We need a small bench tank for running DNA gels, aimed at labs that check PCR products straight off 96-well plates. They want a yes or no and a rough size, quickly, so 18 mm of clear run per sample is enough. One gel has to take two full plates, 192 samples of 5 µl, plus a size marker beside each row. They load with ordinary 8-channel pipettes, tips 9 mm apart. Buffer costs them money, so no more than 250 ml a run.

Space is tight: 240 x 240 mm on the bench, and 120 mm high on the shelf with all its loose parts put away in it (leads can lie beside it). The dry kit should stay under 900 g. People must be able to cast the gel without tape or a separate casting box, on benches that slope up to 1 in 50, and get it to the imager in one piece. Rooms run from 4 to 40 °C, agarose goes in at 50 °C, and everything gets washed in warm water and mild detergent.

It runs from the lab's own DC supply, up to 150 V and 150 mA, with standard 4 mm sockets. Opening the tank must cut the current before a 12 mm test finger can reach the liquid, and nobody should be able to swap the polarity at the tank. Someone will lean on the closed lid, so it has to take 30 N over the electrical connections without tipping or cracking. We expect to sell about 300 a year at a middle price: decent lab equipment, not a showpiece.

The designer's answer:

**Fitting 192 samples and their markers**

The pipette decides the wells. With tips at 9 mm, a well pitch of 4.5 mm lets me load every second well and then fill the gaps. Each row should hold a multiple of eight samples, plus one marker.

Four rows of 48 + 1 need 48 x 4.5 + 3 = 219 mm of comb. Walls and lid add about 30 mm to the gel's width, so that is 249 mm before the gel has any margin, over the 240 allowed. Eight rows of 24 + 1 would just fit, but need two more combs and two more marker lanes. Six rows of 32 + 1 give 198 wells on a comb 147 mm wide. I set the rows 21 mm apart, which leaves 20 mm of clear run after the 1 mm well. The gel becomes 170 x 140 mm.

A tooth is 3 mm wide and 1 mm thick, and stops 1 mm above the tray so that the well has a floor. In a 4 mm gel the well is 3 mm deep and holds 3 x 1 x 3 = 9 µl, against 5 µl asked.

**Casting in the tank**

A separate casting box is ruled out, so the tank is the mould. The gel lies on a removable tray: a 2 mm black acrylic liner, against which the wells show, with a 2 mm cheek cemented along each side. Handles on the cheeks lie in notches in the side walls, and the tray carries the gel out whole. Handles and notches stand 10 mm off the middle, toward the black end, so that the tray goes in one way only; the handles still reach 20 mm past the middle, so it balances in the hands.

The two open ends need dams. Rigid gates in slots would leak unless fitted closely. Instead, each dam is a 5 mm plate with a 5 mm silicone sponge on its face, pushed down between end wall and tray. The space is 8.5 mm, so the sponge is squeezed to 3.5 mm, or 30 %. I estimate some 20 kPa of sealing pressure, still to be tested; 5 mm of agarose pushes with only 50 Pa. The dam's finger bar reaches 15.5 mm above the rim.

All six combs hang in one 8 mm rack that rests on the cheeks, so one lift draws them together and the liner's thickness doesn't affect the well floor. The combs are polycarbonate, which is tougher than acrylic in slender 1 mm teeth. They hang loose under a 1.5 mm cover held by a rail and two knobs, so any of them can be left out or replaced.

For sloping benches, two M8 x 1 screws on the right side lift the front, the back or the right. A slope of 1 in 50 along the 226 mm diagonal from a screw to the far foot needs 4.5 mm; the screws give 12 mm. If the bench falls to the left, the tank is turned round. Four screws would avoid that, at the price of two more threads and two more holes in the lid.

**Keeping the buffer down**

A plain flat floor with the tray on supports is the simplest tank, but the space under the gel fills with buffer. I put a closed bed there, 60 mm long and 7 mm high above the trough floors. It displaces 174.6 x 60 x 7 = 73 ml. With it, 200 ml covers a 4 mm gel by 2 mm; without it the run would take about 273 ml and miss the limit. Narrow runners carry the tray's ends over the troughs, and their lowered tips are the landings for the dams.

The bed is hollow from below, which saves about 75 g, and pockets under the end walls save another 39 g. Without both, the kit's 800 g of pieces would weigh about 914 g.

**Electrodes and the dry ledge**

Platinum wire, 0.25 mm, runs along each end wall in a recess 3.5 mm deep. Its nylon anchor screws end 0.35 mm below the wall's face, so the dams slide past. The wires are 166 mm apart: 150 V gives about 9 V/cm.

Taking a terminal through the wetted wall would mean a seal and brass near the buffer. Instead the end wall is 18 mm thick, with a 5 mm upstand to 32 mm and a ledge behind it at 21 mm. The buffer stands at 18 mm. The wire climbs inside a PTFE sleeve, crosses the upstand and is clamped between steel washers under a 4 mm pin on the ledge. No hole goes through a wetted wall below the liquid.

**The lid is the switch**

A hinged lid with a microswitch needs wiring and a switch rated for DC in a damp place. I put the leads on the lid and the pins on the body, so that lifting the lid unplugs the tank. The sockets sit deep in collars, and the pins reach only 7.4 mm into them. When they part in a level lift, the side skirts still overlap the rim by 11.6 mm, or the notches' sills by 2.6, and the end bands overlap the ledge by 0.6 mm. The gaps beside them are 6.7 and 4 mm.

Both terminals are on the right. A lid turned round meets the pins with solid sheet and can't close. Guide posts enter the lid about 10 mm before the pins reach the collars.

For storage the lid lies on the rack's knobs and rail, 16 mm higher than closed. The contacts are then 8.6 mm apart, and even a forgotten dam keeps the circuit open. At 150 mA the cathode makes about 1.1 ml of hydrogen a minute, which leaves over the handles in the side walls' notches and down under the skirts.

**Making 300 a year**

Moulds for pieces this size would never pay back at 300 a year. Acrylic sheet is clear, cements well and stands 50 °C and detergent. The end walls are milled, with round inside corners and blind holes kept apart. Floor, side walls, tray pieces, rack, rail, combs and lid sheets are routed, which leaves clean edges where they are cemented. Dams and comb cover are laser cut, since no cement touches their edges. Posts and collars are turned from acrylic rod, knobs and levelling screws from acetal. The sponge is cut from extruded self-adhesive strip. I buy the pins, leads, platinum wire, sleeving, nylon screws, washers and feet.

Each end wall is fitted first with post, wire and pin, while its recess is easy to reach. Then floor, side walls and end walls are cemented, cured and leak tested; feet and levelling screws follow. The lid is cemented, and its collars and leads are fitted with the body as the gauge, so that sockets and pins line up. Each lead is screwed tight into its collar, and the collar is turned in its seat until the two leads face each other, then cemented. Tray, dams and rack are separate groups laid in after a continuity and polarity test, and the lid goes on last.

**Check against the brief**

- 192 samples and a marker per row: met, 6 x 33 = 198 wells.
- 5 µl per well: met, 9 µl in a 4 mm gel.
- 18 mm run: met, 20 mm between rows and more after the last.
- 8-channel loading: met, every second well at 9 mm.
- Buffer under 250 ml: met, 200 ml on a level bench. The run is on the fixed feet, so at 1 in 50 the gel's highest corner stands 110 / 50 = 2.2 mm up, and about 230 ml covers it by 0.9 mm.
- Bench space: met, 210 x 200 mm over the lid, against 240 x 240.
- Shelf height: met by the sizes, 87 mm of the 120 over the sockets with everything inside. Upright sockets would reach 99 mm and leave the leads 21 mm to bend over in; left to arch freely, one could stand about 140 mm high. So the sockets are right-angled and send the leads out level over the lid, their tops at 82 mm, 38 below the limit. How high a coiled lead can spring is to be tested.
- Mass under 900 g: met, 800 g for the pieces. The leads' cable, about 20 cm³, adds some 40 g and would have to weigh 100 to miss.
- Casting without tape: to be tested, with worn sponges too.
- Slope of 1 in 50: met, 12 mm of lift against 4.5.
- Gel out in one piece: met by the tray if it is carried level, as its ends are open; it is opaque, so for an imager lit from below the gel must be slid off, and nothing shows yet that it stays whole. The buyer must say how the imager is lit; if from below, the liner must change to UV-clear acrylic.
- Temperatures and washing: acrylic softens only near 100 °C, against 50 asked, and stands mild detergent; the cemented seams are to be tested.
- 150 V, 150 mA, 4 mm sockets: met, with leads ordered for 150 V. The supply must be off before they are plugged in or pulled. Someone will forget, and a bare pin pulled while the other plug is still in would be live through the buffer. So each plug has a spring-loaded sleeve that reaches 1 mm past the pin's tip and slides back as the pin enters a plain 4 mm socket.
- Current cut before a finger gets in: met by the sizes in a level lift; a tilted lift is to be tested with the finger.
- Polarity at the tank: met, for the electrodes and for the tray. With handles in the middle the tray would fit either way round, and a turned tray runs the samples backwards. As they stand 10 mm off the middle, a turned tray's handles miss their notches by 20 mm, more than the 8.5 it can shift, and lie on the rim, where the tray keeps the lid from closing. The plugs at the supply are told apart only by colour.
- 30 N on the lid: met for tipping. Sideways the terminals, at 76 mm from the middle, lie inside the feet at 82. The arms of the lead sockets point from there toward each other, so a push on them stays inside too. Lengthwise the terminals stand 3 mm outside the feet's centres, and the 30 x 3 = 90 N mm is held by the weight of tank and lid, 5 x 88 = 440. The lid itself overhangs its seat there by 6 mm: 30 x 6 = 180 N mm, against 2.3 x 85 = 195 from its own weight, plus the grip of the far pin, worked out at about 4.8 N: 4.8 x 176 = 845. Even at a collar's outer edge, 8.5 mm further out, the push gives only 345 N mm on the tank and 435 on the lid. Cracking is to be tested: as a rough estimate, a 20 mm strip of lid spanning the 60.6 mm of a side notch sees 30 x 60.6 / 4 = 455 N mm, or 15 MPa, against acrylic's strength of about 70.
- Middle price: not costed; parts and labour at 300 a year must be priced before release.

Weak spots still open: alcohol crazes acrylic, so it must not be wiped with it; the label must say so, and the buyer be asked if detergent alone will do. There is no fuse; the supply limits the current, which the buyer must confirm for theirs. No bubble level is built in, so one must be added to set the screws by. With only one screw down the tank stands on three points, its weight only about 11 mm inside the edge, so nobody should lean on it while casting; to widen that stance, screws must be added on the left too. At 22.5 W, 0.3 kg of buffer and gel warms by up to 1.1 K a minute, so long runs at full power need watching, and a time limit for them, starting from a 40 °C room, has to be worked out.

design.py (build123d, millimetres) builds the pieces and their assembly, and ends with product, the parts list, where each made piece names the folder of its shop programs. Its other words: bodies: what moves as one, the first standing still; joins: how the copies of a body hold; joints: a tree, each at 0 in the pose drawn; lifted: off the floor for this move; stops: copies that meet at the end of a range; cables: drawn only; order: each copy with the way it comes from, and how far; show: about six seconds of the product at work; comes_out: pulls right out; bends: pressed aside as the other moves; in_place: wound, tied or threaded where it sits; yearly: how many are made in a year; spec: the ratings, loads, sizes and flows of such a product.

FILE: design.py
"""Rapid horizontal gel electrophoresis tank, as stored: the comb rack is in, and the lid lies on its knobs and rail."""
from math import cos, radians, sin, sqrt

from build123d import *


SHEET = 3
GEL_W, GEL_L = 170, 140
EDGE = 0.6                          # chamfer on turned pieces
PLAY, CEMENT = 0.3, 0.1             # a side round what is lifted out; in cemented round seats
ENDS = -1, 1                        # red in front, black behind
UP = (Align.CENTER, Align.CENTER, Align.MIN)
DOWN = (Align.CENTER, Align.CENTER, Align.MAX)

# Gel tray: the liner, two cheeks and their handles; heights count from the body's underside
BED_Z, LINER_T, CHEEK_T = 10, 2, 2
SEAL_T, SQUEEZE = 5, 1.5            # the dams' sponge is squeezed by 30% on the tray's ends
TRAY_W, TRAY_L, GEL_Z = GEL_W + 2 * CHEEK_T, GEL_L + 2 * SQUEEZE, BED_Z + LINER_T
CHEEK_H, CHEEK_LAND, CHEEK_LEAD = 19, 10, 3     # above the land the ends slope back, to lead the sponge in
CHEEK_OUTLINE = [(-TRAY_L / 2, 0), (TRAY_L / 2, 0), (TRAY_L / 2, CHEEK_LAND), (TRAY_L / 2 - CHEEK_LEAD, CHEEK_H),
                 (CHEEK_LEAD - TRAY_L / 2, CHEEK_H), (-TRAY_L / 2, CHEEK_LAND)]
HANDLE_L, HANDLE_H, HANDLE_T, HANDLE_R = 60, 7.5, 4, 3.5
HANDLE_Y = 10                       # off the middle, so that the tray goes in one way only

# Body. 200 ml of buffer cover a 4 mm gel by 2; they stay 5 under the side walls' sills and 14 under the rim.
BODY_L, BODY_H, LEDGE_H, END_T, END_R = 196, 32, 21, 18, 7
INNER_W, INNER_L = TRAY_W + 2 * PLAY, BODY_L - 2 * END_T
BODY_W = INNER_W + 2 * SHEET
SILL_Z, UPSTAND_T = 23, 5
BED_L, RUNNER_W, POCKET_R = 60, 4, 5.5          # three runners carry each end of the tray over its trough
TROUGH_W, HOLLOW_W, HOLLOW_L = (INNER_W - 3 * RUNNER_W) / 2, INNER_W - 2 * RUNNER_W, BED_L - 2 * SHEET
STEP_L, STEP_Z = 12, 6              # the runners end in steps, on which the dams land
CORES, CORE_W, CORE_H, CORE_Y = [(-40, 60), (27.5, 35)], 8.5, 18, 10.5      # under the end walls: x and length
FOOT_H, FOOT_X, FOOT_Y = 3, 82, 88  # the feet stand further out than the terminals, where the lid is pressed

# Dams
DAM_T, DAM_H = 5, 41.5
DAM_Y = (INNER_L - DAM_T) / 2
WINDOW_W, WINDOW_H, WINDOW_R, DAM_GRIP_H = 160, 15.5, 3, 10
SEAL_H, SEAL_LEAD = 15, (2, 3.5)

# Fittings on the ledge of each end wall, where the upstand keeps the buffer off them
FITTING_Y = 91
LEDGE_Y = FITTING_Y - INNER_L / 2
POST_D, POST_H, POST_R = 6, 42, 2
POST_SEAT = 12
LEG_X, LEG_L, LEG_HEAD_D, LEG_HEAD_H = 56, 36, 10.5, 10
LEG_D, LEG_PITCH, LEG_RELIEF = 8, 1, (6.7, 2)
LEG_Z = 1                           # wound clear of the bench, as for a run
PIN_X, PIN_D, PIN_L, TERMINAL_L, LEAF_SPAN = 76, 3.9, 19, 22, 4.3           # 4 mm plug
LEAF_L, LEAF_W, LEAF_T, LEAF_TIP, GROOVE_R = 12, 1.5, 0.3, 1.2, 1.2
STUD_D, STUD_PITCH, STUD_L, STUD_TAP = 4, 0.7, 10, 10
HEX_AF, HEX_H, WASHER_T = 7, 6, 0.8

# Electrodes, sunk in the end walls; with the tray out, a long driver reaches their anchors over the far rim
WIRE_D, SLEEVE_D, SLEEVE_BORE, SPACER_T = 0.25, 1, 0.4, 0.5
ANCHOR_X, ANCHOR_Z, ANCHOR_D, ANCHOR_PITCH, ANCHOR_L, ANCHOR_TAP = 81, 7, 3, 0.5, 8, 8.5
RECESS_H, RECESS_T, RISER_W = 8, 3.5, 2
WRAP_R, LOOP_R = (ANCHOR_D + WIRE_D) / 2 + 0.05, 3
RISER_X, WIRE_Y = ANCHOR_X + WRAP_R, INNER_L / 2 + RECESS_T - SPACER_T - WIRE_D / 2

# Combs and rack. The combs hang loose in the rack's slots, under a cover that the knobs clamp.
COMBS, ROW_PITCH, LAST_ROW, COMB_T, COMB_H = 6, 21, 63, 1, 21.5
TEETH, TOOTH_PITCH, TOOTH_W, TOOTH_L = 33, 4.5, 3, 10.5         # every second well takes a pipette tip at pitch 9
TOOTH_GAP, COMB_W = TOOTH_PITCH - TOOTH_W, (TEETH - 1) * TOOTH_PITCH + TOOTH_W
TIP_Z = GEL_Z + 1                   # leaves each well a floor
COMB_YS = [LAST_ROW - i * ROW_PITCH for i in range(COMBS)]      # the wells lie toward the cathode
RACK_W, RACK_L, RACK_T, RACK_Y, RACK_R = 164, 122, 8, 9, 2
OPENING_W, OPENING_L, OPENING_Y = COMB_W + TOOTH_GAP + 0.1, 109, sum(COMB_YS) / COMBS
SLOT_W, SLOT_H = COMB_T + 0.2, 3.5
RACK_Z = TIP_Z + COMB_H - RACK_T
KNOB_X, KNOB_Y, KNOB_D, KNOB_H, KNOB_R, KNOB_NECK, KNOB_WAIST = 51, -48, 12, 12, 3.5, 6, 2.5
KNOBS = [(-KNOB_X, KNOB_Y), (KNOB_X, KNOB_Y)]
KNOB_BELLY = KNOB_WAIST + (KNOB_D - KNOB_NECK) / 2
STEM_D, STEM_PITCH, STEM_L, STEM_HOLE = 4, 0.7, 9.5, 4.3
COVER_W, COVER_T = 154, 1.5
RAIL_Y, RAIL_T, RAIL_H = 58, 5, COVER_T + KNOB_H                # as high as the knobs, so that the stored lid lies level
ARCH_W, ARCH_H, ARCH_R = COVER_W + 4, COVER_T + PLAY, 1.5
EARS = [(KNOB_Y, 8), (RAIL_Y, RAIL_T)]          # y and width; the wide ear doesn't enter the rear notch
NOTCH_H, NOTCH_R = GEL_Z + CHEEK_H - RACK_Z, 1  # the round corners centre an ear in its notch

# Lid
LID_W, LID_L, LID_H, LID_LIP, BAND_R = 200, 210, 24, 2, 2
TOP_W, TOP_L = LID_W - 2 * SHEET, LID_L - 2 * SHEET
POST_HOLE, LEG_HOLE, DRIP_W, DRIP_H = 7, 12, 2, 1
COLLAR_D, COLLAR_H, NOSE_D, NOSE_H = 17, 14, 7, 2.5
SPIGOT_D, GUIDE_D, GUIDE_MOUTH = 11, 4.3, 5.6   # the guides keep the lid within 3 degrees until the pins part
SOCKET_THREAD, SOCKET_PITCH, BARREL_L, BARREL_TAP, BARREL_DRILL = 10, 1, 6, 7.5, 9
LABEL_X, LABEL_W, LABEL_L, LABEL_T, LABEL_R = 81, 30, 40, 0.1, 2

# Leads
LEAD_D, FLANGE_D, FLANGE_H, SOCKET_H, GRIP_D, GRIP_L = 3.5, 14.5, 3.5, 19, 9, 70
HEAD_D, ARM_Z, ARM_L = 11.6, 12.5, 24           # the sockets are right-angled, to keep the leads under the shelf
BORE_D, BORE_L, CONTACT_D = 4.1, 15, 6          # 4 mm socket
MOUTH_Z, CRIMP_Z, SHANK_L = 0.5 - BARREL_L, 15, 36
NECK_D, NECK_L = 4.4, 28            # room in the grip for the plug's sleeve to slide back
GUARD_D, GUARD_BORE, GUARD_RIM, GUARD_LIP, GUARD_OUT = 6.2, 4.6, 7, 1.5, 1      # that sleeve, and its reach past the pin
PLUGS = {"red": (103, -176, 2.5), "black": (95, -146, 9)}       # where each lies: x, y, heading
TIE_R, TIE_D, TIE_PITCH, TIE_TURNS = 5.9, 1.5, 3, 3
TIE_PLACE = Pos(222, -33, TIE_R + TIE_D / 2) * Rot(Z=25) * Rot(X=90)

# Heights above the bench
LEDGE, RIM, RACK_TOP = FOOT_H + LEDGE_H, FOOT_H + BODY_H, FOOT_H + RACK_Z + RACK_T
PIN_Z = LEDGE + 2 * WASHER_T + WIRE_D
LID_Z = RACK_TOP + RAIL_H
SOCKET_Z = LID_Z + SHEET + COLLAR_H
DROP = LID_Z - RIM                  # only with rack and dams out does the lid go down onto the rim and close the circuit


def make_end_wall(end):
    """Its inner face is at y = 0. Both terminals are on the right, so the two walls are mirror images and the lid fits one way only."""
    with BuildPart() as wall:
        with BuildSketch() as plan:
            with Locations((0, end * END_T / 2)):
                Rectangle(BODY_W, END_T)
            fillet(plan.vertices().group_by(Axis.Y)[-1 if end > 0 else 0], END_R)
        extrude(amount=LEDGE_H)
        with Locations((0, end * UPSTAND_T / 2)):
            Box(BODY_W, UPSTAND_T, BODY_H, align=UP)
        with BuildSketch():
            for x, length in CORES:
                with Locations((x, end * CORE_Y)):
                    SlotCenterToCenter(length, CORE_W)
        extrude(amount=CORE_H, mode=Mode.SUBTRACT)
        with BuildSketch(Plane.XZ):
            with Locations((0, ANCHOR_Z)):
                SlotCenterToCenter(2 * ANCHOR_X, RECESS_H)
            with Locations((RISER_X, ANCHOR_Z)):
                Rectangle(RISER_W, BODY_H, align=(Align.CENTER, Align.MIN))
        extrude(amount=-end * RECESS_T, mode=Mode.SUBTRACT)
        with Locations((RISER_X, 0, BODY_H)):
            Box(RISER_W, END_T, RISER_W, align=DOWN, mode=Mode.SUBTRACT)
        for x, d, depth in (0, POST_D + CEMENT, POST_SEAT), (LEG_X, LEG_D, LEDGE_H), (PIN_X, STUD_D, STUD_TAP):
            with Locations((x, end * LEDGE_Y, LEDGE_H)):
                Hole(d / 2, depth)
        with Locations(Plane((0, end * RECESS_T, ANCHOR_Z), x_dir=(1, 0, 0), z_dir=(0, -end, 0))):
            with GridLocations(2 * ANCHOR_X, 0, 2, 1):
                Cylinder(ANCHOR_D / 2, ANCHOR_TAP, align=DOWN, mode=Mode.SUBTRACT)
    return wall.part


def make_side_wall():
    """The notch holds the tray by its handle, and lets the hydrogen out."""
    with BuildPart() as wall:
        with BuildSketch():
            Rectangle(INNER_L, BODY_H, align=(Align.CENTER, Align.MIN))
            with Locations((HANDLE_Y, BODY_H)):
                RectangleRounded(HANDLE_L + 2 * PLAY, 2 * (BODY_H - SILL_Z), HANDLE_R, mode=Mode.SUBTRACT)
        extrude(amount=SHEET)
    return wall.part


def make_floor():
    """The bed between two open troughs, hollow from below."""
    with BuildPart() as floor:
        Box(INNER_W, INNER_L, BED_Z, align=UP)
        with BuildSketch(Plane.XY.offset(SHEET)):
            with GridLocations(TROUGH_W + RUNNER_W, INNER_L, 2, 2):
                RectangleRounded(TROUGH_W, INNER_L - BED_L, POCKET_R)
        extrude(amount=BED_Z, mode=Mode.SUBTRACT)
        with Locations((0, 0, STEP_Z)), GridLocations(0, INNER_L, 1, 2):
            Box(INNER_W, 2 * STEP_L, BED_Z, align=UP, mode=Mode.SUBTRACT)
        with BuildSketch():
            RectangleRounded(HOLLOW_W, HOLLOW_L, POCKET_R)
        extrude(amount=BED_Z - SHEET, mode=Mode.SUBTRACT)
    return floor.part


def plate(length, width, thickness):
    with BuildPart() as piece:
        Box(length, width, thickness, align=UP)
    return piece.part


def strip(length, height, thickness, radius):
    """Its lower corners are round."""
    with BuildPart() as piece:
        with BuildSketch() as face:
            Rectangle(length, height)
            fillet(face.vertices().group_by(Axis.Y)[0], radius)
        extrude(amount=thickness)
    return piece.part


def make_liner():
    return plate(TRAY_W, TRAY_L, LINER_T)


def make_cheek():
    """Stands on the liner and carries the rack, so that no sheet's thickness changes the depth of the wells."""
    with BuildPart() as cheek:
        with BuildSketch():
            Polygon(*CHEEK_OUTLINE, align=None)
            for y, width in EARS:
                with Locations((y, CHEEK_H)):
                    RectangleRounded(width + 2 * NOTCH_R, 2 * NOTCH_H, NOTCH_R, mode=Mode.SUBTRACT)
        extrude(amount=CHEEK_T)
    return cheek.part


def make_handle():
    return strip(HANDLE_L, HANDLE_H, HANDLE_T, HANDLE_R)


def make_dam():
    """Wedged between end wall and tray; the bar over its window stands above the rim, for the fingers."""
    with BuildPart() as dam:
        with BuildSketch() as face:
            Rectangle(TRAY_W, DAM_H, align=(Align.CENTER, Align.MIN))
            fillet(face.vertices(), 1)
            with Locations((0, DAM_H - DAM_GRIP_H - WINDOW_H / 2)):
                RectangleRounded(WINDOW_W, WINDOW_H, WINDOW_R, mode=Mode.SUBTRACT)
        extrude(amount=DAM_T)
    return dam.part


def seal_section():
    """Its sticky back is at 0; the bevel takes it down past the liner's edge."""
    return [(0, 0), (SEAL_T - SEAL_LEAD[0], 0), (SEAL_T, SEAL_LEAD[1]), (SEAL_T, SEAL_H), (0, SEAL_H)]


def make_dam_seal():
    """As thick as it is when free."""
    with BuildPart() as seal:
        with BuildSketch(Plane.YZ):
            Polygon(*seal_section(), align=None)
        extrude(amount=TRAY_W / 2, both=True)
    return seal.part


def make_comb():
    """The tips of the teeth are at y = 0."""
    with BuildPart() as comb:
        with BuildSketch() as face:
            Rectangle(COMB_W, COMB_H, align=(Align.CENTER, Align.MIN))
            with Locations((0, COMB_H)):
                Rectangle(RACK_W, SLOT_H, align=(Align.CENTER, Align.MAX))
            fillet(face.vertices().group_by(Axis.Y)[1].sort_by(Axis.X)[1:3], TOOTH_GAP / 2)
            with GridLocations(TOOTH_PITCH, 0, TEETH - 1, 1):
                SlotOverall(2 * TOOTH_L, TOOTH_GAP, rotation=90, mode=Mode.SUBTRACT)
        extrude(amount=COMB_T)
    return comb.part


def make_rack():
    with BuildPart() as rack:
        with BuildSketch() as plan:
            with Locations((0, RACK_Y)):
                Rectangle(RACK_W, RACK_L)
            for y, width in EARS:
                with Locations((0, y)):
                    Rectangle(TRAY_W, width)
            fillet([v for v in plan.vertices() if abs(v.X) < TRAY_W / 2 - 1], RACK_R)
            with Locations((0, OPENING_Y)):
                RectangleRounded(OPENING_W, OPENING_L, RACK_R, mode=Mode.SUBTRACT)
        extrude(amount=RACK_T)
        with Locations([(0, y, RACK_T) for y in COMB_YS]):
            Box(TRAY_W, SLOT_W, SLOT_H, align=DOWN, mode=Mode.SUBTRACT)
        with Locations([(x, y, RACK_T) for x, y in KNOBS]):
            Hole(STEM_D / 2)
    return rack.part


def make_rail():
    """The rack's rear grip; it stands on the ears, and the cover slides under it."""
    with BuildPart() as rail:
        with BuildSketch():
            Rectangle(TRAY_W, RAIL_H, align=(Align.CENTER, Align.MIN))
            RectangleRounded(ARCH_W, 2 * ARCH_H, ARCH_R, mode=Mode.SUBTRACT)
        extrude(amount=RAIL_T)
    return rail.part


def make_cover():
    with BuildPart() as cover:
        with BuildSketch():
            with Locations((0, RACK_Y)):
                RectangleRounded(COVER_W, RACK_L, RACK_R)
            with Locations(KNOBS):
                Circle(STEM_HOLE / 2, mode=Mode.SUBTRACT)
        extrude(amount=COVER_T)
    return cover.part


def make_knob():
    with BuildPart() as knob:
        with BuildSketch(Plane.XZ) as half:
            Polygon((0, 0), (KNOB_NECK / 2, 0), (KNOB_NECK / 2, KNOB_WAIST), (KNOB_D / 2, KNOB_BELLY),
                    (KNOB_D / 2, KNOB_H), (0, KNOB_H), align=None)
            fillet(half.vertices().group_by(Axis.X)[-1], KNOB_R)
        revolve(axis=Axis.Z)
        Cylinder(STEM_D / 2, STEM_L, align=DOWN)
        chamfer(knob.edges().sort_by(Axis.Z)[0], EDGE)
    return knob.part


def make_post():
    with BuildPart() as post:
        with Locations((0, 0, -POST_SEAT)):
            Cylinder(POST_D / 2, POST_SEAT + POST_H, align=UP)
        fillet(post.edges().sort_by(Axis.Z)[-1], POST_R)
        chamfer(post.edges().sort_by(Axis.Z)[0], EDGE)
    return post.part


def make_levelling_screw():
    with BuildPart() as screw:
        Cylinder(LEG_D / 2, LEG_L - LEG_RELIEF[1], align=UP)
        with Locations((0, 0, LEG_L)):
            Cylinder(LEG_RELIEF[0] / 2, LEG_RELIEF[1], align=DOWN)
            Cylinder(LEG_HEAD_D / 2, LEG_HEAD_H, align=UP)      # knurled, and drawn plain
        rims = screw.edges().filter_by(GeomType.CIRCLE).sort_by(Axis.Z)
        chamfer([rims[0], rims[-1]], EDGE)
    return screw.part


def make_lid_top():
    with BuildPart() as top:
        Box(TOP_W, TOP_L, SHEET, align=UP)
        with BuildSketch():         # a groove that keeps condensate from creeping out to the skirts
            RectangleRounded(BODY_W, BODY_L + 2 * DRIP_W, END_R)
            RectangleRounded(BODY_W - 2 * DRIP_W, BODY_L, END_R - DRIP_W, mode=Mode.SUBTRACT)
        extrude(amount=DRIP_H, mode=Mode.SUBTRACT)
        for x, d in (0, POST_HOLE), (LEG_X, LEG_HOLE), (PIN_X, SPIGOT_D + CEMENT):
            with Locations((x, -FITTING_Y), (x, FITTING_Y)):
                Hole(d / 2)
    return top.part


def make_skirt():
    return plate(TOP_L, LID_H, SHEET)


def make_band():
    return strip(LID_W, LID_H, SHEET, BAND_R)


def make_collar():
    with BuildPart() as collar:
        Cylinder(COLLAR_D / 2, COLLAR_H, align=UP)
        chamfer(collar.edges().sort_by(Axis.Z)[-1], EDGE)
        Cylinder(SPIGOT_D / 2, SHEET, align=DOWN)
        with Locations((0, 0, -SHEET)):
            Cone(NOSE_D / 2, SPIGOT_D / 2, NOSE_H, align=DOWN)
        with Locations((0, 0, COLLAR_H)):
            Hole(SOCKET_THREAD / 2, BARREL_TAP)
            Hole((SOCKET_THREAD - SOCKET_PITCH) / 2, BARREL_DRILL)
        with Locations(Location((0, 0, -SHEET - NOSE_H), (180, 0, 0))):
            CounterSinkHole(GUIDE_D / 2, GUIDE_MOUTH / 2, counter_sink_angle=90)
    return collar.part


# Bought parts
def banana(length):
    """The pin of a 4 mm plug, from z = 0 up. Its spring passes through it and lies in a groove along each side; lips hold the ends."""
    with BuildPart() as core:
        Cylinder(PIN_D / 2, length, align=UP)
        fillet(core.edges().sort_by(Axis.Z)[-1], 1)
        with Locations((0, 0, length - LEAF_TIP - LEAF_L / 2)), PolarLocations(GROOVE_R, 2):
            for depth, span in (1, LEAF_L - 2), (LEAF_T, LEAF_L + 0.1):
                Box(depth, LEAF_W + 0.1, span, align=(Align.MIN, Align.CENTER, Align.CENTER), mode=Mode.SUBTRACT)
        with Locations((0, 0, length - LEAF_TIP - LEAF_L)):
            Box(2 * GROOVE_R, LEAF_W + 0.1, LEAF_T, align=UP, mode=Mode.SUBTRACT)
    return core.part


def make_leaf():
    """Bowed out of its grooves, as it is when free; its edges bear in the socket. The pin's tip is at z = 0."""
    crest = sqrt(LEAF_SPAN ** 2 - LEAF_W ** 2) / 2 - LEAF_T
    inside = [(GROOVE_R, 0), (GROOVE_R, -1), (crest, -3), (crest, -4), (GROOVE_R, 1 - LEAF_L)]
    with BuildPart() as leaf:
        with BuildSketch(Plane.XZ.shift_origin((0, 0, -LEAF_TIP))):
            Polygon(*inside, (GROOVE_R, LEAF_T - LEAF_L), (0, LEAF_T - LEAF_L), (0, -LEAF_L), (GROOVE_R + LEAF_T, -LEAF_L),
                    *[(x + LEAF_T, z) for x, z in inside[::-1]], align=None)
            mirror(about=Plane.YZ)
        extrude(amount=LEAF_W / 2, both=True)
    return leaf.part


def make_terminal_pin():
    core = banana(TERMINAL_L)
    with BuildPart() as pin:
        with BuildSketch():
            RegularPolygon(HEX_AF / 2, 6, major_radius=False)
        extrude(amount=HEX_H)
        Cylinder(STUD_D / 2, STUD_L, align=DOWN)
        with Locations((0, 0, HEX_H)):
            add(core)
    return pin.part


def make_plug_pin():
    core = banana(PIN_L)
    with BuildPart() as pin:
        add(core)
        Cylinder(NECK_D / 2, NECK_L, align=DOWN)
        with Locations((0, 0, -NECK_L)):
            Cylinder(CONTACT_D / 2, SHANK_L - NECK_L, align=DOWN)
    return pin.part


def relief_slits(z):
    """Staggered slits that let a moulded end bend with its lead."""
    with BuildPart() as slits:
        for i in range(3):
            with Locations((0, 0, z + 2.8 * i)), PolarLocations(4, 2, start_angle=90 * (i + 1)):
                Box(6.5, 12, 1.2)
    return slits.part


def make_socket_body():
    """Right-angled: the lead leaves level, along x."""
    slits = relief_slits(ARM_L - 8)
    with BuildPart() as arm:
        Cone(5.3, 3.9, ARM_L, align=UP)
        add(slits, mode=Mode.SUBTRACT)
    with BuildPart() as body:
        Cylinder(SOCKET_THREAD / 2, BARREL_L, align=DOWN)
        for d, height in (FLANGE_D, FLANGE_H), (HEAD_D, SOCKET_H):
            Cylinder(d / 2, height, align=UP)
            fillet(body.edges().sort_by(Axis.Z)[-1], 0.8)
        with Locations(Location((0, 0, ARM_Z), (0, 90, 0))):
            add(arm.part)
            Cylinder(LEAD_D / 2, ARM_L, align=UP, mode=Mode.SUBTRACT)
        with Locations((0, 0, -BARREL_L)):
            Cylinder(CONTACT_D / 2, BARREL_L + CRIMP_Z, align=UP, mode=Mode.SUBTRACT)
    return body.part


def make_socket_contact():
    """4 mm socket. Its mouth lies deep in the collar: the pins leave it before the skirts leave the walls."""
    with BuildPart() as contact:
        with Locations((0, 0, CRIMP_Z)):
            Cylinder(CONTACT_D / 2, CRIMP_Z - MOUTH_Z, align=DOWN)
        with Locations(Location((0, 0, MOUTH_Z), (180, 0, 0))):
            CounterSinkHole(BORE_D / 2, BORE_D / 2 + 0.3, BORE_L, 60)
    return contact.part


def make_plug_grip():
    slits = relief_slits(3 - GRIP_L)
    with BuildPart() as grip:
        Cylinder(GRIP_D / 2, GRIP_L - 12, align=DOWN)
        with Locations((0, 0, -GRIP_L)):
            Cone(3.7, GRIP_D / 2, 12, align=UP)
        fillet(grip.edges().sort_by(Axis.Z)[-1], 1)
        with Locations([(0, 0, -34 - 3.5 * i) for i in range(7)]):
            Torus(GRIP_D / 2 + 0.5, 1, mode=Mode.SUBTRACT)
        add(slits, mode=Mode.SUBTRACT)
        Cylinder(CONTACT_D / 2, SHANK_L, align=DOWN, mode=Mode.SUBTRACT)
        Cylinder(GUARD_D / 2 + 0.1, GUARD_LIP, align=DOWN, mode=Mode.SUBTRACT)
        with Locations((0, 0, -GUARD_LIP)):
            Cylinder(GUARD_RIM / 2 + 0.1, NECK_L - GUARD_LIP, align=DOWN, mode=Mode.SUBTRACT)
        Hole(LEAD_D / 2)
    return grip.part


def make_plug_sleeve():
    """Covers the pin until a socket's face pushes it back into the grip; the coil behind it isn't drawn."""
    with BuildPart() as sleeve:
        with Locations((0, 0, -2 * GUARD_LIP)):
            Cylinder(GUARD_D / 2, 2 * GUARD_LIP + PIN_L + GUARD_OUT, align=UP)
            Cylinder(GUARD_RIM / 2, GUARD_LIP, align=UP)
        Hole(GUARD_BORE / 2)
    return sleeve.part


def riser(end):
    """Up the groove, over the upstand, and down toward the ledge."""
    inside, outside, top = end * WIRE_Y, end * (INNER_L / 2 + UPSTAND_T + 0.7), BODY_H - RISER_W + 0.7
    return [(RISER_X, inside, ANCHOR_Z + RECESS_H / 2), (RISER_X, inside, top), (RISER_X, outside, top), (RISER_X, outside, LEDGE_H + 3)]


def make_electrode(end):
    """Hooked on the left anchor, drawn round the right one, led through its sleeve, and looped between the terminal's washers."""
    y, stud, z, way = end * WIRE_Y, end * FITTING_Y, LEDGE_H + WASHER_T + WIRE_D / 2, riser(end)
    with BuildPart() as wire:
        with BuildLine() as path:
            hook = ThreePointArc((-ANCHOR_X + WRAP_R, y, ANCHOR_Z), (-ANCHOR_X - WRAP_R, y, ANCHOR_Z),
                                 (-ANCHOR_X, y, ANCHOR_Z - WRAP_R))
            FilletPolyline(hook @ 1, (RISER_X, y, ANCHOR_Z - WRAP_R), way[0], radius=WRAP_R)
            FilletPolyline(*way, radius=SLEEVE_D)
            tail = FilletPolyline(way[-1], (RISER_X, way[-1][1], z), (PIN_X + LOOP_R, stud - end * 2, z), (PIN_X + LOOP_R, stud, z), radius=0.5)
            ThreePointArc(tail @ 1, (PIN_X - LOOP_R, stud, z), (PIN_X, stud - end * LOOP_R, z))
        with BuildSketch(Plane(hook @ 0, z_dir=hook % 0)):
            Circle(WIRE_D / 2)
        sweep(path=path.line)
    return wire.part


def make_sleeve(end):
    with BuildPart() as sleeve:
        with BuildLine() as path:
            FilletPolyline(*riser(end), radius=SLEEVE_D)
        with BuildSketch(Plane(riser(end)[0])):
            Circle(SLEEVE_D / 2)
            Circle(SLEEVE_BORE / 2, mode=Mode.SUBTRACT)
        sweep(path=path.line)
    return sleeve.part


def ring(outer, bore, height):
    with BuildPart() as piece:
        Cylinder(outer / 2, height, align=UP)
        Hole(bore / 2)
    return piece.part


def make_anchor_screw():
    with BuildPart() as screw:
        Cylinder(2.8, 2.4, align=UP)
        fillet(screw.edges().sort_by(Axis.Z)[-1], 1.2)
        Cylinder(ANCHOR_D / 2, ANCHOR_L, align=DOWN)
        with Locations((0, 0, 2.4)):
            Box(0.8, 6, 1, align=DOWN, mode=Mode.SUBTRACT)
    return screw.part


def make_foot():
    with BuildPart() as foot:
        Cone(4.2, 5, FOOT_H, align=DOWN)
    return foot.part


def make_label():
    with BuildPart() as label:
        with BuildSketch():
            RectangleRounded(LABEL_W, LABEL_L, LABEL_R)
        extrude(amount=LABEL_T)
    return label.part


def make_tie():
    with BuildPart() as tie:
        with BuildLine():
            coil = Helix(TIE_PITCH, TIE_TURNS * TIE_PITCH, TIE_R, center=(0, 0, -TIE_TURNS * TIE_PITCH / 2))
        with BuildSketch(Plane(coil @ 0, z_dir=coil % 0)):
            Circle(TIE_D / 2)
        sweep(is_frenet=True)
    return tie.part


def plug_place(colour):
    x, y, heading = PLUGS[colour]
    return Pos(x, y, GRIP_D / 2) * Rot(Z=heading) * Rot(Y=-90)


if __name__ == "__main__":
    body, upright, lengthwise = Pos(Z=FOOT_H), Rot(X=90), Rot(Z=90) * Rot(X=90)
    side_wall, cheek, handle, dam, seal = make_side_wall(), make_cheek(), make_handle(), make_dam(), make_dam_seal()
    comb, knob, skirt, band, foot, anchor = make_comb(), make_knob(), make_skirt(), make_band(), make_foot(), make_anchor_screw()
    post, leg, pin, leaf, collar = make_post(), make_levelling_screw(), make_terminal_pin(), make_leaf(), make_collar()
    socket, contact, grip, plug_pin = make_socket_body(), make_socket_contact(), make_plug_grip(), make_plug_pin()
    plug_sleeve = make_plug_sleeve()
    anchors = [body * Pos(x, e * (INNER_L / 2 + RECESS_T), ANCHOR_Z) * Rot(X=90 * e) for e in ENDS for x in (-ANCHOR_X, ANCHOR_X)]
    dams = [body * Rot(Z=a) * Pos(0, DAM_T / 2 - DAM_Y, STEP_Z) for a in (0, 180)]
    terminals = [Pos(PIN_X, e * FITTING_Y, PIN_Z) for e in ENDS]
    red, black = sockets = [Pos(PIN_X, e * FITTING_Y, SOCKET_Z) for e in ENDS]
    apron = Pos(Z=LID_Z + SHEET + LID_LIP - LID_H / 2)
    assembly = Compound(children=[
        body * make_floor(),  # Floor-1
        *[body * Pos(X=x) * lengthwise * side_wall for x in (-BODY_W / 2, INNER_W / 2)],  # Side wall
        body * Pos(Y=-INNER_L / 2) * make_end_wall(-1),  # Red end wall-1
        body * Pos(Y=INNER_L / 2) * make_end_wall(1),  # Black end wall-1
        *[body * Pos(x, e * FOOT_Y) * foot for e in ENDS for x in (-FOOT_X, FOOT_X)],  # Foot
        *[Pos(0, e * FITTING_Y, LEDGE) * post for e in ENDS],  # Post
        *[Pos(LEG_X, e * FITTING_Y, LEG_Z) * leg for e in ENDS],  # Levelling screw
        body * make_electrode(-1),  # Anode wire-1
        body * make_electrode(1),  # Cathode wire-1
        body * make_sleeve(-1),  # Anode sleeve-1
        body * make_sleeve(1),  # Cathode sleeve-1
        *[place * ring(7, 3.2, SPACER_T) for place in anchors],  # Anchor washer
        *[place * Pos(Z=SPACER_T + WIRE_D) * anchor for place in anchors],  # Anchor screw
        *[place * Pos(Z=z) * ring(9, 4.3, WASHER_T) for place in terminals for z in (LEDGE - PIN_Z, -WASHER_T)],  # Terminal washer
        *[place * pin for place in terminals],  # Terminal pin
        *[place * Pos(Z=HEX_H + TERMINAL_L) * leaf for place in terminals],  # Terminal spring
        body * Pos(Z=BED_Z) * make_liner(),  # Liner-1
        *[body * Pos(x, 0, GEL_Z) * lengthwise * cheek for x in (-TRAY_W / 2, GEL_W / 2)],  # Cheek
        *[body * Pos(x, HANDLE_Y, GEL_Z + CHEEK_H - HANDLE_H / 2) * lengthwise * handle for x in (-TRAY_W / 2 - HANDLE_T, TRAY_W / 2)],  # Handle
        *[place * upright * dam for place in dams],  # Dam
        *[place * seal for place in dams],  # Dam seal
        body * Pos(Z=RACK_Z) * make_rack(),  # Rack-1
        Pos(0, RAIL_Y + RAIL_T / 2, RACK_TOP) * upright * make_rail(),  # Rail-1
        *[body * Pos(0, y + COMB_T / 2, TIP_Z) * upright * comb for y in COMB_YS],  # Comb
        Pos(Z=RACK_TOP) * make_cover(),  # Comb cover-1
        *[Pos(x, y, RACK_TOP + COVER_T) * knob for x, y in KNOBS],  # Knob
        Pos(Z=LID_Z) * make_lid_top(),  # Lid top-1
        *[apron * Rot(Z=a) * Pos(Y=-TOP_W / 2) * upright * skirt for a in (-90, 90)],  # Skirt
        apron * Pos(Y=-TOP_L / 2) * upright * band,  # Red band-1
        apron * Pos(Y=LID_L / 2) * upright * band,  # Black band-1
        Pos(LABEL_X, 0, LID_Z + SHEET) * make_label(),  # Label-1
        *[place * Pos(Z=-COLLAR_H) * collar for place in sockets],  # Collar
        red * Rot(Z=90) * socket,  # Red socket-1
        black * Rot(Z=-90) * socket,  # Black socket-1
        *[place * contact for place in sockets],  # Socket contact
        plug_place("red") * grip,  # Red plug-1
        plug_place("black") * grip,  # Black plug-1
        *[plug_place(colour) * plug_pin for colour in PLUGS],  # Plug pin
        *[plug_place(colour) * Pos(Z=PIN_L) * leaf for colour in PLUGS],  # Plug spring
        *[plug_place(colour) * plug_sleeve for colour in PLUGS],  # Plug sleeve
        TIE_PLACE * make_tie(),  # Twist tie-1
    ])


def copies(name, count=2):
    return [f"{name}-{i + 1}" for i in range(count)]


def made(folder, finish, material="acrylic", **more):
    return {"folder": folder, "material": material, "finish": finish, **more}


def bought(name, material, finish, **more):
    return {"bought": name, "material": material, "finish": finish, **more}


def threads(male, d, pitch, start, stop, x=0, y=0):
    return [{"male": male, "d": d, "pitch": pitch, "from": [x, y, start], "to": [x, y, stop]}]


def tied(angle):
    """Where a strand passes through the tie."""
    return tuple(round(c, 1) for c in (TIE_PLACE * Rot(Z=angle) * Pos(X=LEAD_D)).position)


def lead(colour, end, course):
    """From the socket's crimp, through the coil on the bench, to the plug's crimp."""
    x, y, heading = PLUGS[colour]
    along = [cos(radians(heading)), sin(radians(heading)), 0]
    in_plug = [["tank", [x + s * along[0], y + s * along[1], GRIP_D / 2], [-a for a in along]] for s in (GRIP_L, SHANK_L)]
    in_socket = [["lid", [PIN_X, end * (FITTING_Y - s), SOCKET_Z + ARM_Z], [0, -end, 0]] for s in (CONTACT_D / 2, ARM_L)]
    free = [["lid" if p[2] > LID_Z + 25 else "tank", list(p)] for p in course]
    return {"d": LEAD_D, "finish": FINISH[colour], "through": in_socket + free + in_plug}


def put(names, way, travel, **more):
    return {"put": [names] if isinstance(names, str) else names, "from": way, "travel": travel, **more}


def end_wall_steps(colour, wire, n, end):
    inside, pair = [0, -end, 0], (2 * n - 1, 2 * n)
    return {"group": f"{colour} end", "steps": [
        {"put": [f"{colour} end wall-1"]},
        put(f"Post-{n}", Z, 15),
        put([f"Anchor washer-{i}" for i in pair], inside, 10),
        put(f"Terminal washer-{pair[0]}", Z, 15),
        {"put": [f"{wire} sleeve-1"], "in_place": "wound"},
        {"put": [f"{wire} wire-1"], "in_place": "threaded"},
        put([f"Anchor screw-{i}" for i in pair], inside, 15),
        put(f"Terminal washer-{pair[1]}", Z, 15),       # keeps the turning shoulder off the wire
        put([f"Terminal pin-{n}", f"Terminal spring-{n}"], Z, 25)]}


def lift(name, travel, **more):
    return {"name": name, "type": "slide", "on": "tank", "moves": name, "at": [0, 0, RIM], "axis": Z, "range": travel, **more}


def lift_aside(name, about, after, **more):
    """Drawn straight up by hand, then carried off to the left."""
    rise, swing = ASIDE[f"{name}.slide"], ASIDE[f"{name}.turn"]
    return lift(name, {"slide": [0, rise], "turn": sorted([0, swing])}, type="turn-slide", at=[*about, 0], loose=True,
                after={**after, f"{name}.slide": rise}, **more)


def act(name, joint, curve, grip, at, by, hold="Side wall-1"):
    return {"act": name, "joint": joint, "from": curve[0][0], "to": curve[-1][0], "grip": grip, "at": at, "hold": hold,
            "by": by, "curve": curve, "source": "worked"}


Z = [0, 0, 1]
FINISH = {"red": "#c41e1e plastic", "black": "black plastic"}
RED, BLACK, WHITE = FINISH["red"], FINISH["black"], "white plastic"
TERMINAL, SOCKET, PLUG = "4 mm banana pin with M4 stud, gilt, 15 A", "lead socket 4 mm, right-angled, moulded on, M10x1, 150 V", "lead plug 4 mm with sprung sleeve, moulded on, 150 V"
SOCKET_THREADS = threads(True, SOCKET_THREAD, SOCKET_PITCH, 0, -BARREL_L)
WALL_THREADS = {e: threads(False, LEG_D, LEG_PITCH, LEDGE_H, 0, LEG_X, e * LEDGE_Y) for e in ENDS}
RACK_THREADS = [thread for knob in KNOBS for thread in threads(False, STEM_D, STEM_PITCH, RACK_T, 0, *knob)]
LID_OFF, LINER_OUT = 130, 35
RACK_ASIDE = {"rack.slide": 55, "rack.turn": 180}
ASIDE = {**RACK_ASIDE, "front dam.slide": 60, "front dam.turn": -180, "rear dam.slide": 60, "rear dam.turn": 180}
LEGS = {"front leg": -1, "rear leg": 1}
LEG_RANGE = [360 * (LEDGE - LEG_L - LEG_Z) / LEG_PITCH, 360 * (LEDGE + 1 - LEG_Z) / LEG_PITCH]
CONTACTS = [[f"Terminal spring-{n}", f"Socket contact-{n}"] for n in (1, 2)]
TRAY = ["Liner-1", *copies("Cheek")]
DAM_SEAT = [*[["Dam seal-1", edge] for edge in TRAY], ["Dam-1", "Red end wall-1"]]
LID_PRESS, SKIRT_GRIP = [PIN_X, 0, LID_Z + SHEET + LABEL_T], [(LID_W - SHEET) / 2, 0, LID_Z + SHEET + LID_LIP - LID_H]
RACK_GRIP, DAM_GRIP = [0, RAIL_Y, LID_Z - KNOB_H / 2], [-2 * POST_D, -DAM_Y, FOOT_H + STEP_Z + DAM_H - DAM_GRIP_H / 2]
RED_COURSE = [(85, -46, 81), (112, -29, 78), (145, -15, 57), (178, -2, 26), (203, -15, 14), tied(120),
              (225, -70, 7), (223, -98, 6), (191, -116, 9), (160, -69, 16), (160, -14, 19), (181, 13, 18), (203, -6, 11), tied(180),
              (231, -68, 8), (226, -103, 9), (201, -127, 6), (177, -119, 2), (158, -87, 2), (160, -32, 2), (176, -3, 9),
              (201, -11, 7), tied(240), (223, -77, 2), (213, -121, 2), (194, -157, 3)]
BLACK_COURSE = [(85, 46, 81), (112, 32, 79), (146, 29, 74), (180, 28, 67), (204, 15, 38), (213, -12, 20), tied(60),
                (236, -58, 13), (229, -90, 14), (203, -105, 11), (149, -64, 6), (144, -11, 2), (166, 18, 2), (207, 6, 4), tied(0),
                (241, -56, 5), (238, -91, 4), (208, -112, 2), (182, -99, 2), (158, -65, 9), (153, -15, 7), (181, 8, 2),
                (207, -10, 2), tied(300), (232, -68, 2), (227, -111, 3), (199, -135, 6)]

product = {
    "name": "Rapid horizontal gel electrophoresis tank",
    "yearly": 300,
    "pieces": {
        "Floor": made("floor", "clear"),
        "Side wall": made("side_wall", "clear"),
        "Red end wall": made("red_end_wall", RED, threads=WALL_THREADS[-1]),
        "Black end wall": made("black_end_wall", BLACK, threads=WALL_THREADS[1]),
        "Post": made("post", WHITE),
        "Levelling screw": made("levelling_screw", WHITE, "acetal (POM)", threads=threads(True, LEG_D, LEG_PITCH, 0, LEG_L - LEG_RELIEF[1])),
        "Liner": made("liner", BLACK),
        "Cheek": made("cheek", "clear"),
        "Handle": made("handle", "clear"),
        "Dam": made("dam", "clear"),
        "Dam seal": made("dam_seal", "black rubber", "foam"),       # soft closed-cell silicone sponge, self-adhesive
        "Rack": made("rack", "frosted clear", threads=RACK_THREADS),
        "Rail": made("rail", "frosted clear"),
        "Comb": made("comb", "#b8b8be plastic", "PC"),
        "Comb cover": made("comb_cover", "frosted clear"),
        "Knob": made("knob", WHITE, "acetal (POM)", threads=threads(True, STEM_D, STEM_PITCH, -STEM_L, -COVER_T)),
        "Lid top": made("lid_top", "clear"),
        "Skirt": made("skirt", "clear"),
        "Red band": made("band", RED),
        "Black band": made("band", BLACK),
        "Collar": made("collar", WHITE, threads=threads(False, SOCKET_THREAD, SOCKET_PITCH, COLLAR_H, COLLAR_H - BARREL_TAP)),
        "Foot": {"bought": "FOOT 10x3", "finish": "clear"},
        "Anode wire": bought("platinum electrode wire 0.25", "platinum", "silver", flexible=True),
        "Cathode wire": bought("platinum electrode wire 0.25", "platinum", "silver", flexible=True),
        "Anode sleeve": bought("PTFE sleeving 0.4 x 1", "PTFE", WHITE, flexible=True),
        "Cathode sleeve": bought("PTFE sleeving 0.4 x 1", "PTFE", WHITE, flexible=True),
        "Anchor washer": {"bought": "NYLON M3"},
        "Anchor screw": bought("nylon pan screw M3 x 8", "PA6", WHITE, threads=threads(True, ANCHOR_D, ANCHOR_PITCH, 0, -ANCHOR_L)),
        "Terminal washer": {"bought": "ISO7089 M4", "material": "stainless steel 316"},
        "Terminal pin": bought(TERMINAL, "brass C360", "gold", threads=threads(True, STUD_D, STUD_PITCH, 0, -STUD_L)),
        "Terminal spring": bought(TERMINAL, "beryllium copper", "gold", flexible=True),
        "Red socket": bought(SOCKET, "PVC", RED, threads=SOCKET_THREADS),
        "Black socket": bought(SOCKET, "PVC", BLACK, threads=SOCKET_THREADS),
        "Socket contact": bought(SOCKET, "brass C360", "nickel"),
        "Red plug": bought(PLUG, "PVC", RED),
        "Black plug": bought(PLUG, "PVC", BLACK),
        "Plug pin": bought(PLUG, "brass C360", "nickel"),
        "Plug spring": bought(PLUG, "beryllium copper", "nickel", flexible=True),
        "Plug sleeve": bought(PLUG, "PA6", WHITE, flexible=True),       # gives way to a socket
        "Twist tie": bought("coated wire twist tie 1.5 x 120", "PVC", BLACK, flexible=True),
        "Label": bought("self-adhesive polyester label 40 x 30", "PET", WHITE),
    },
    "bodies": {
        "tank": ["Floor-1"],
        "lid": ["Lid top-1", *copies("Skirt"), "Red band-1", "Black band-1", "Label-1", *copies("Collar"),
                "Red socket-1", "Black socket-1", *copies("Socket contact")],
        "rack": ["Rack-1", "Rail-1", "Comb cover-1", *copies("Comb", COMBS), *copies("Knob")],
        "front dam": ["Dam-1", "Dam seal-1"], "rear dam": ["Dam-2", "Dam seal-2"], "liner": [*TRAY, *copies("Handle")],
        "front leg": ["Levelling screw-1"], "rear leg": ["Levelling screw-2"],
    },
    "joins": [
        *[[a, b, "glue"] for a in copies("Side wall") for b in ("Floor-1", "Red end wall-1", "Black end wall-1")],
        *[["Red end wall-1", b, "glue"] for b in ("Floor-1", "Post-1", "Foot-1", "Foot-2")],
        *[["Black end wall-1", b, "glue"] for b in ("Floor-1", "Post-2", "Foot-3", "Foot-4")],
        *[[f"Cheek-{n}", b, "glue"] for n in (1, 2) for b in ("Liner-1", f"Handle-{n}")],
        *[[f"Dam-{n}", f"Dam seal-{n}", "glue"] for n in (1, 2)],
        ["Rack-1", "Rail-1", "glue"],
        *[["Lid top-1", b, "glue"] for b in (*copies("Skirt"), "Red band-1", "Black band-1", *copies("Collar"), "Label-1")],
        *[[a, b, "glue"] for a in copies("Skirt") for b in ("Red band-1", "Black band-1")],
        ["Collar-1", "Red socket-1", "glue"], ["Collar-2", "Black socket-1", "glue"],       # locked, so that the leads stay with the lid
    ],
    "joints": [
        lift("lid", [-DROP, LID_OFF], loose=True, after=ASIDE),    # it lifts off at any time; only the way down waits
        lift_aside("rack", (-110, 0), {"lid": LID_OFF}),
        *[lift_aside(name, (-96, e * DAM_Y), {"lid": LID_OFF, **RACK_ASIDE}, holds_by=[seal, "Liner-1"])
          for name, e, seal in zip(("front dam", "rear dam"), ENDS, copies("Dam seal"))],
        lift("liner", [0, LINER_OUT], comes_out=True, holds_by="hand", after={"lid": LID_OFF, **ASIDE}),
        # for casting, the legs lift the front, the back or the right side off its feet; they are wound back for the run
        *[{"name": name, "type": "screw", "on": "tank", "moves": name, "at": [LEG_X, e * FITTING_Y, 0], "axis": Z,
           "pitch": LEG_PITCH, "range": LEG_RANGE, "lifted": True, "comes_out": True} for name, e in LEGS.items()],
    ],
    "stops": [{"joint": "lid", "at": -DROP, "between": ["Lid top-1", "Red end wall-1"]}],
    "bends": CONTACTS,
    "cables": [lead("red", -1, RED_COURSE), lead("black", 1, BLACK_COURSE)],
    "order": [
        end_wall_steps("Red", "Anode", 1, -1), end_wall_steps("Black", "Cathode", 2, 1),
        {"group": "rack", "steps": [{"put": ["Rack-1"]}, put("Rail-1", Z, 10), put(copies("Comb", COMBS), Z, 25),
                                    put("Comb cover-1", [0, -1, 0], 130), put(copies("Knob"), Z, 15)]},
        {"group": "tray", "steps": [{"put": ["Liner-1"]}, put(copies("Cheek"), Z, 10),
                                    put("Handle-1", [-1, 0, 0], 10), put("Handle-2", [1, 0, 0], 10)]},
        *[{"group": f"dam {n}", "steps": [{"put": [f"Dam-{n}"]}, put(f"Dam seal-{n}", [0, -e, 0], 10)]} for n, e in zip((1, 2), ENDS)],
        {"put": ["Floor-1"]}, put("Side wall-1", [-1, 0, 0], 10), put("Side wall-2", [1, 0, 0], 10),
        put("@Red end", [0, -1, 0], 20), put("@Black end", [0, 1, 0], 20),
        put(copies("Foot", 4), [0, 0, -1], 10), put(copies("Levelling screw"), Z, 40),
        {"group": "lid", "steps": [
            {"put": ["Lid top-1"]}, put("Skirt-1", [-1, 0, 0], 10), put("Skirt-2", [1, 0, 0], 10),
            put("Red band-1", [0, -1, 0], 10), put("Black band-1", [0, 1, 0], 10), put([*copies("Collar"), "Label-1"], Z, 10),
            put(["Red socket-1", "Socket contact-1"], Z, 15), put(["Black socket-1", "Socket contact-2"], Z, 15)]},
        put("@tray", Z, 60), put("@dam 1", Z, 60), put("@dam 2", Z, 60), put("@rack", Z, 60), put("@lid", Z, 40),
        put(["Red plug-1", "Plug pin-1", "Plug spring-1", "Plug sleeve-1"], Z, 20),      # a lead comes whole, its plug moulded on
        put(["Black plug-1", "Plug pin-2", "Plug spring-2", "Plug sleeve-2"], Z, 20),
        {"put": ["Twist tie-1"], "in_place": "wound"},
    ],
    "show": [
        {"move": {"lid": LID_OFF}, "seconds": 0.7},
        *[{"move": {joint: value}, "seconds": 0.6} for joint, value in RACK_ASIDE.items()],
        *[{"move": {k: v for k, v in ASIDE.items() if k.endswith(move)}, "seconds": 0.6} for move in ("dam.slide", "dam.turn")],
        {"move": {"lid": -DROP}, "seconds": 1.2},
        {"move": {"lid": -DROP}, "seconds": 0.7},
        {"move": {"lid": LID_OFF}, "seconds": 0.8},
        {"move": {"liner": LINER_OUT}, "seconds": 0.7},
    ],
    "spec": {
        "size": [LID_L, LID_W, None], "grams": 800,
        "volts": 150, "watts": 22.5,                    # 150 mA through TAE buffer
        "mates": [["Plug pin-1", "4 mm plug"], ["Terminal pin-1", "4 mm plug"], ["Socket contact-1", "4 mm socket"]],
        "wetted": ["Floor-1", *copies("Side wall"), "Red end wall-1", "Black end wall-1", *TRAY, "Dam seal-1", "Comb-1",
                   "Anode wire-1", "Cathode wire-1", "Anode sleeve-1", "Cathode sleeve-1", "Anchor screw-1", "Anchor washer-1"],
        "meets": ["water"], "range_c": [4, 50],         # TAE or TBE buffer and warm agarose
        "loads": [{"on": "Lid top-1", "newtons": 30, "way": [0, 0, -1], "at": [PIN_X, 0, LID_Z + SHEET]}],
        "acts": [       # weights and springs are worked out; the gel's suction and adhesion are estimates
            act("fit a dam", "front dam.slide", [[30, -0.3], [18, -0.3], [10, 1], [5, 1.5], [3, 6], [0, 5]], "Dam-1", DAM_GRIP, DAM_SEAT),
            act("level the bed", "front leg", [[0, 2], [-360, 2], [-400, 6], [-1440, 6]], "Levelling screw-1",
                [LEG_X, -FITTING_Y, LEG_Z + LEG_L + LEG_HEAD_H / 2], [["Levelling screw-1", "Red end wall-1"], "weight of the tank on the tip"]),
            act("set the combs", "rack.slide", [[30, -1], [0, -1]], "Rail-1", RACK_GRIP, []),     # the other hand has a knob
            act("draw the combs", "rack.slide", [[0, 1], [0.5, 7], [4, 1], [30, 1]], "Rail-1", RACK_GRIP, ["suction"], "Handle-1"),
            act("draw a dam", "front dam.slide", [[0, 8], [1, 5], [3, 5], [5, 2], [18, 0.3], [30, 0.3]], "Dam-1", DAM_GRIP,
                [*DAM_SEAT, "adhesion of the set gel"], "Handle-1"),
            act("close the lid", "lid", [[0, -2.3], [4 - DROP, -2.3], [2.5 - DROP, 12], [1.5 - DROP, 8], [-DROP, 8]],
                "Label-1", LID_PRESS, CONTACTS),
            {"act": "plug in a lead", "mate": "4 mm socket", "from": 0, "to": PIN_L, "grip": "Red plug-1",
             "at": list((plug_place("red") * Pos(Z=-GRIP_L / 2)).position), "by": ["Plug spring-1", "coil behind the plug's sleeve"],
             "curve": [[0, 1.1], [3, 1.5], [4.5, 8.7], [6, 6.9], [PIN_L, 8.6]], "source": "worked"},
            act("lift the lid", "lid", [[-DROP, 12], [2.5 - DROP, 12], [4 - DROP, 2.3], [20, 2.3]], "Skirt-2", SKIRT_GRIP, CONTACTS, "Post-1"),
            act("lift the gel out", "liner", [[0, 4], [1, 1.7], [LINER_OUT, 1.7]], "Handle-1",      # a hand at each handle
                [-(TRAY_W + HANDLE_T) / 2, 0, FOOT_H + GEL_Z + CHEEK_H - HANDLE_H / 2], ["suction"]),
        ],
    },
}
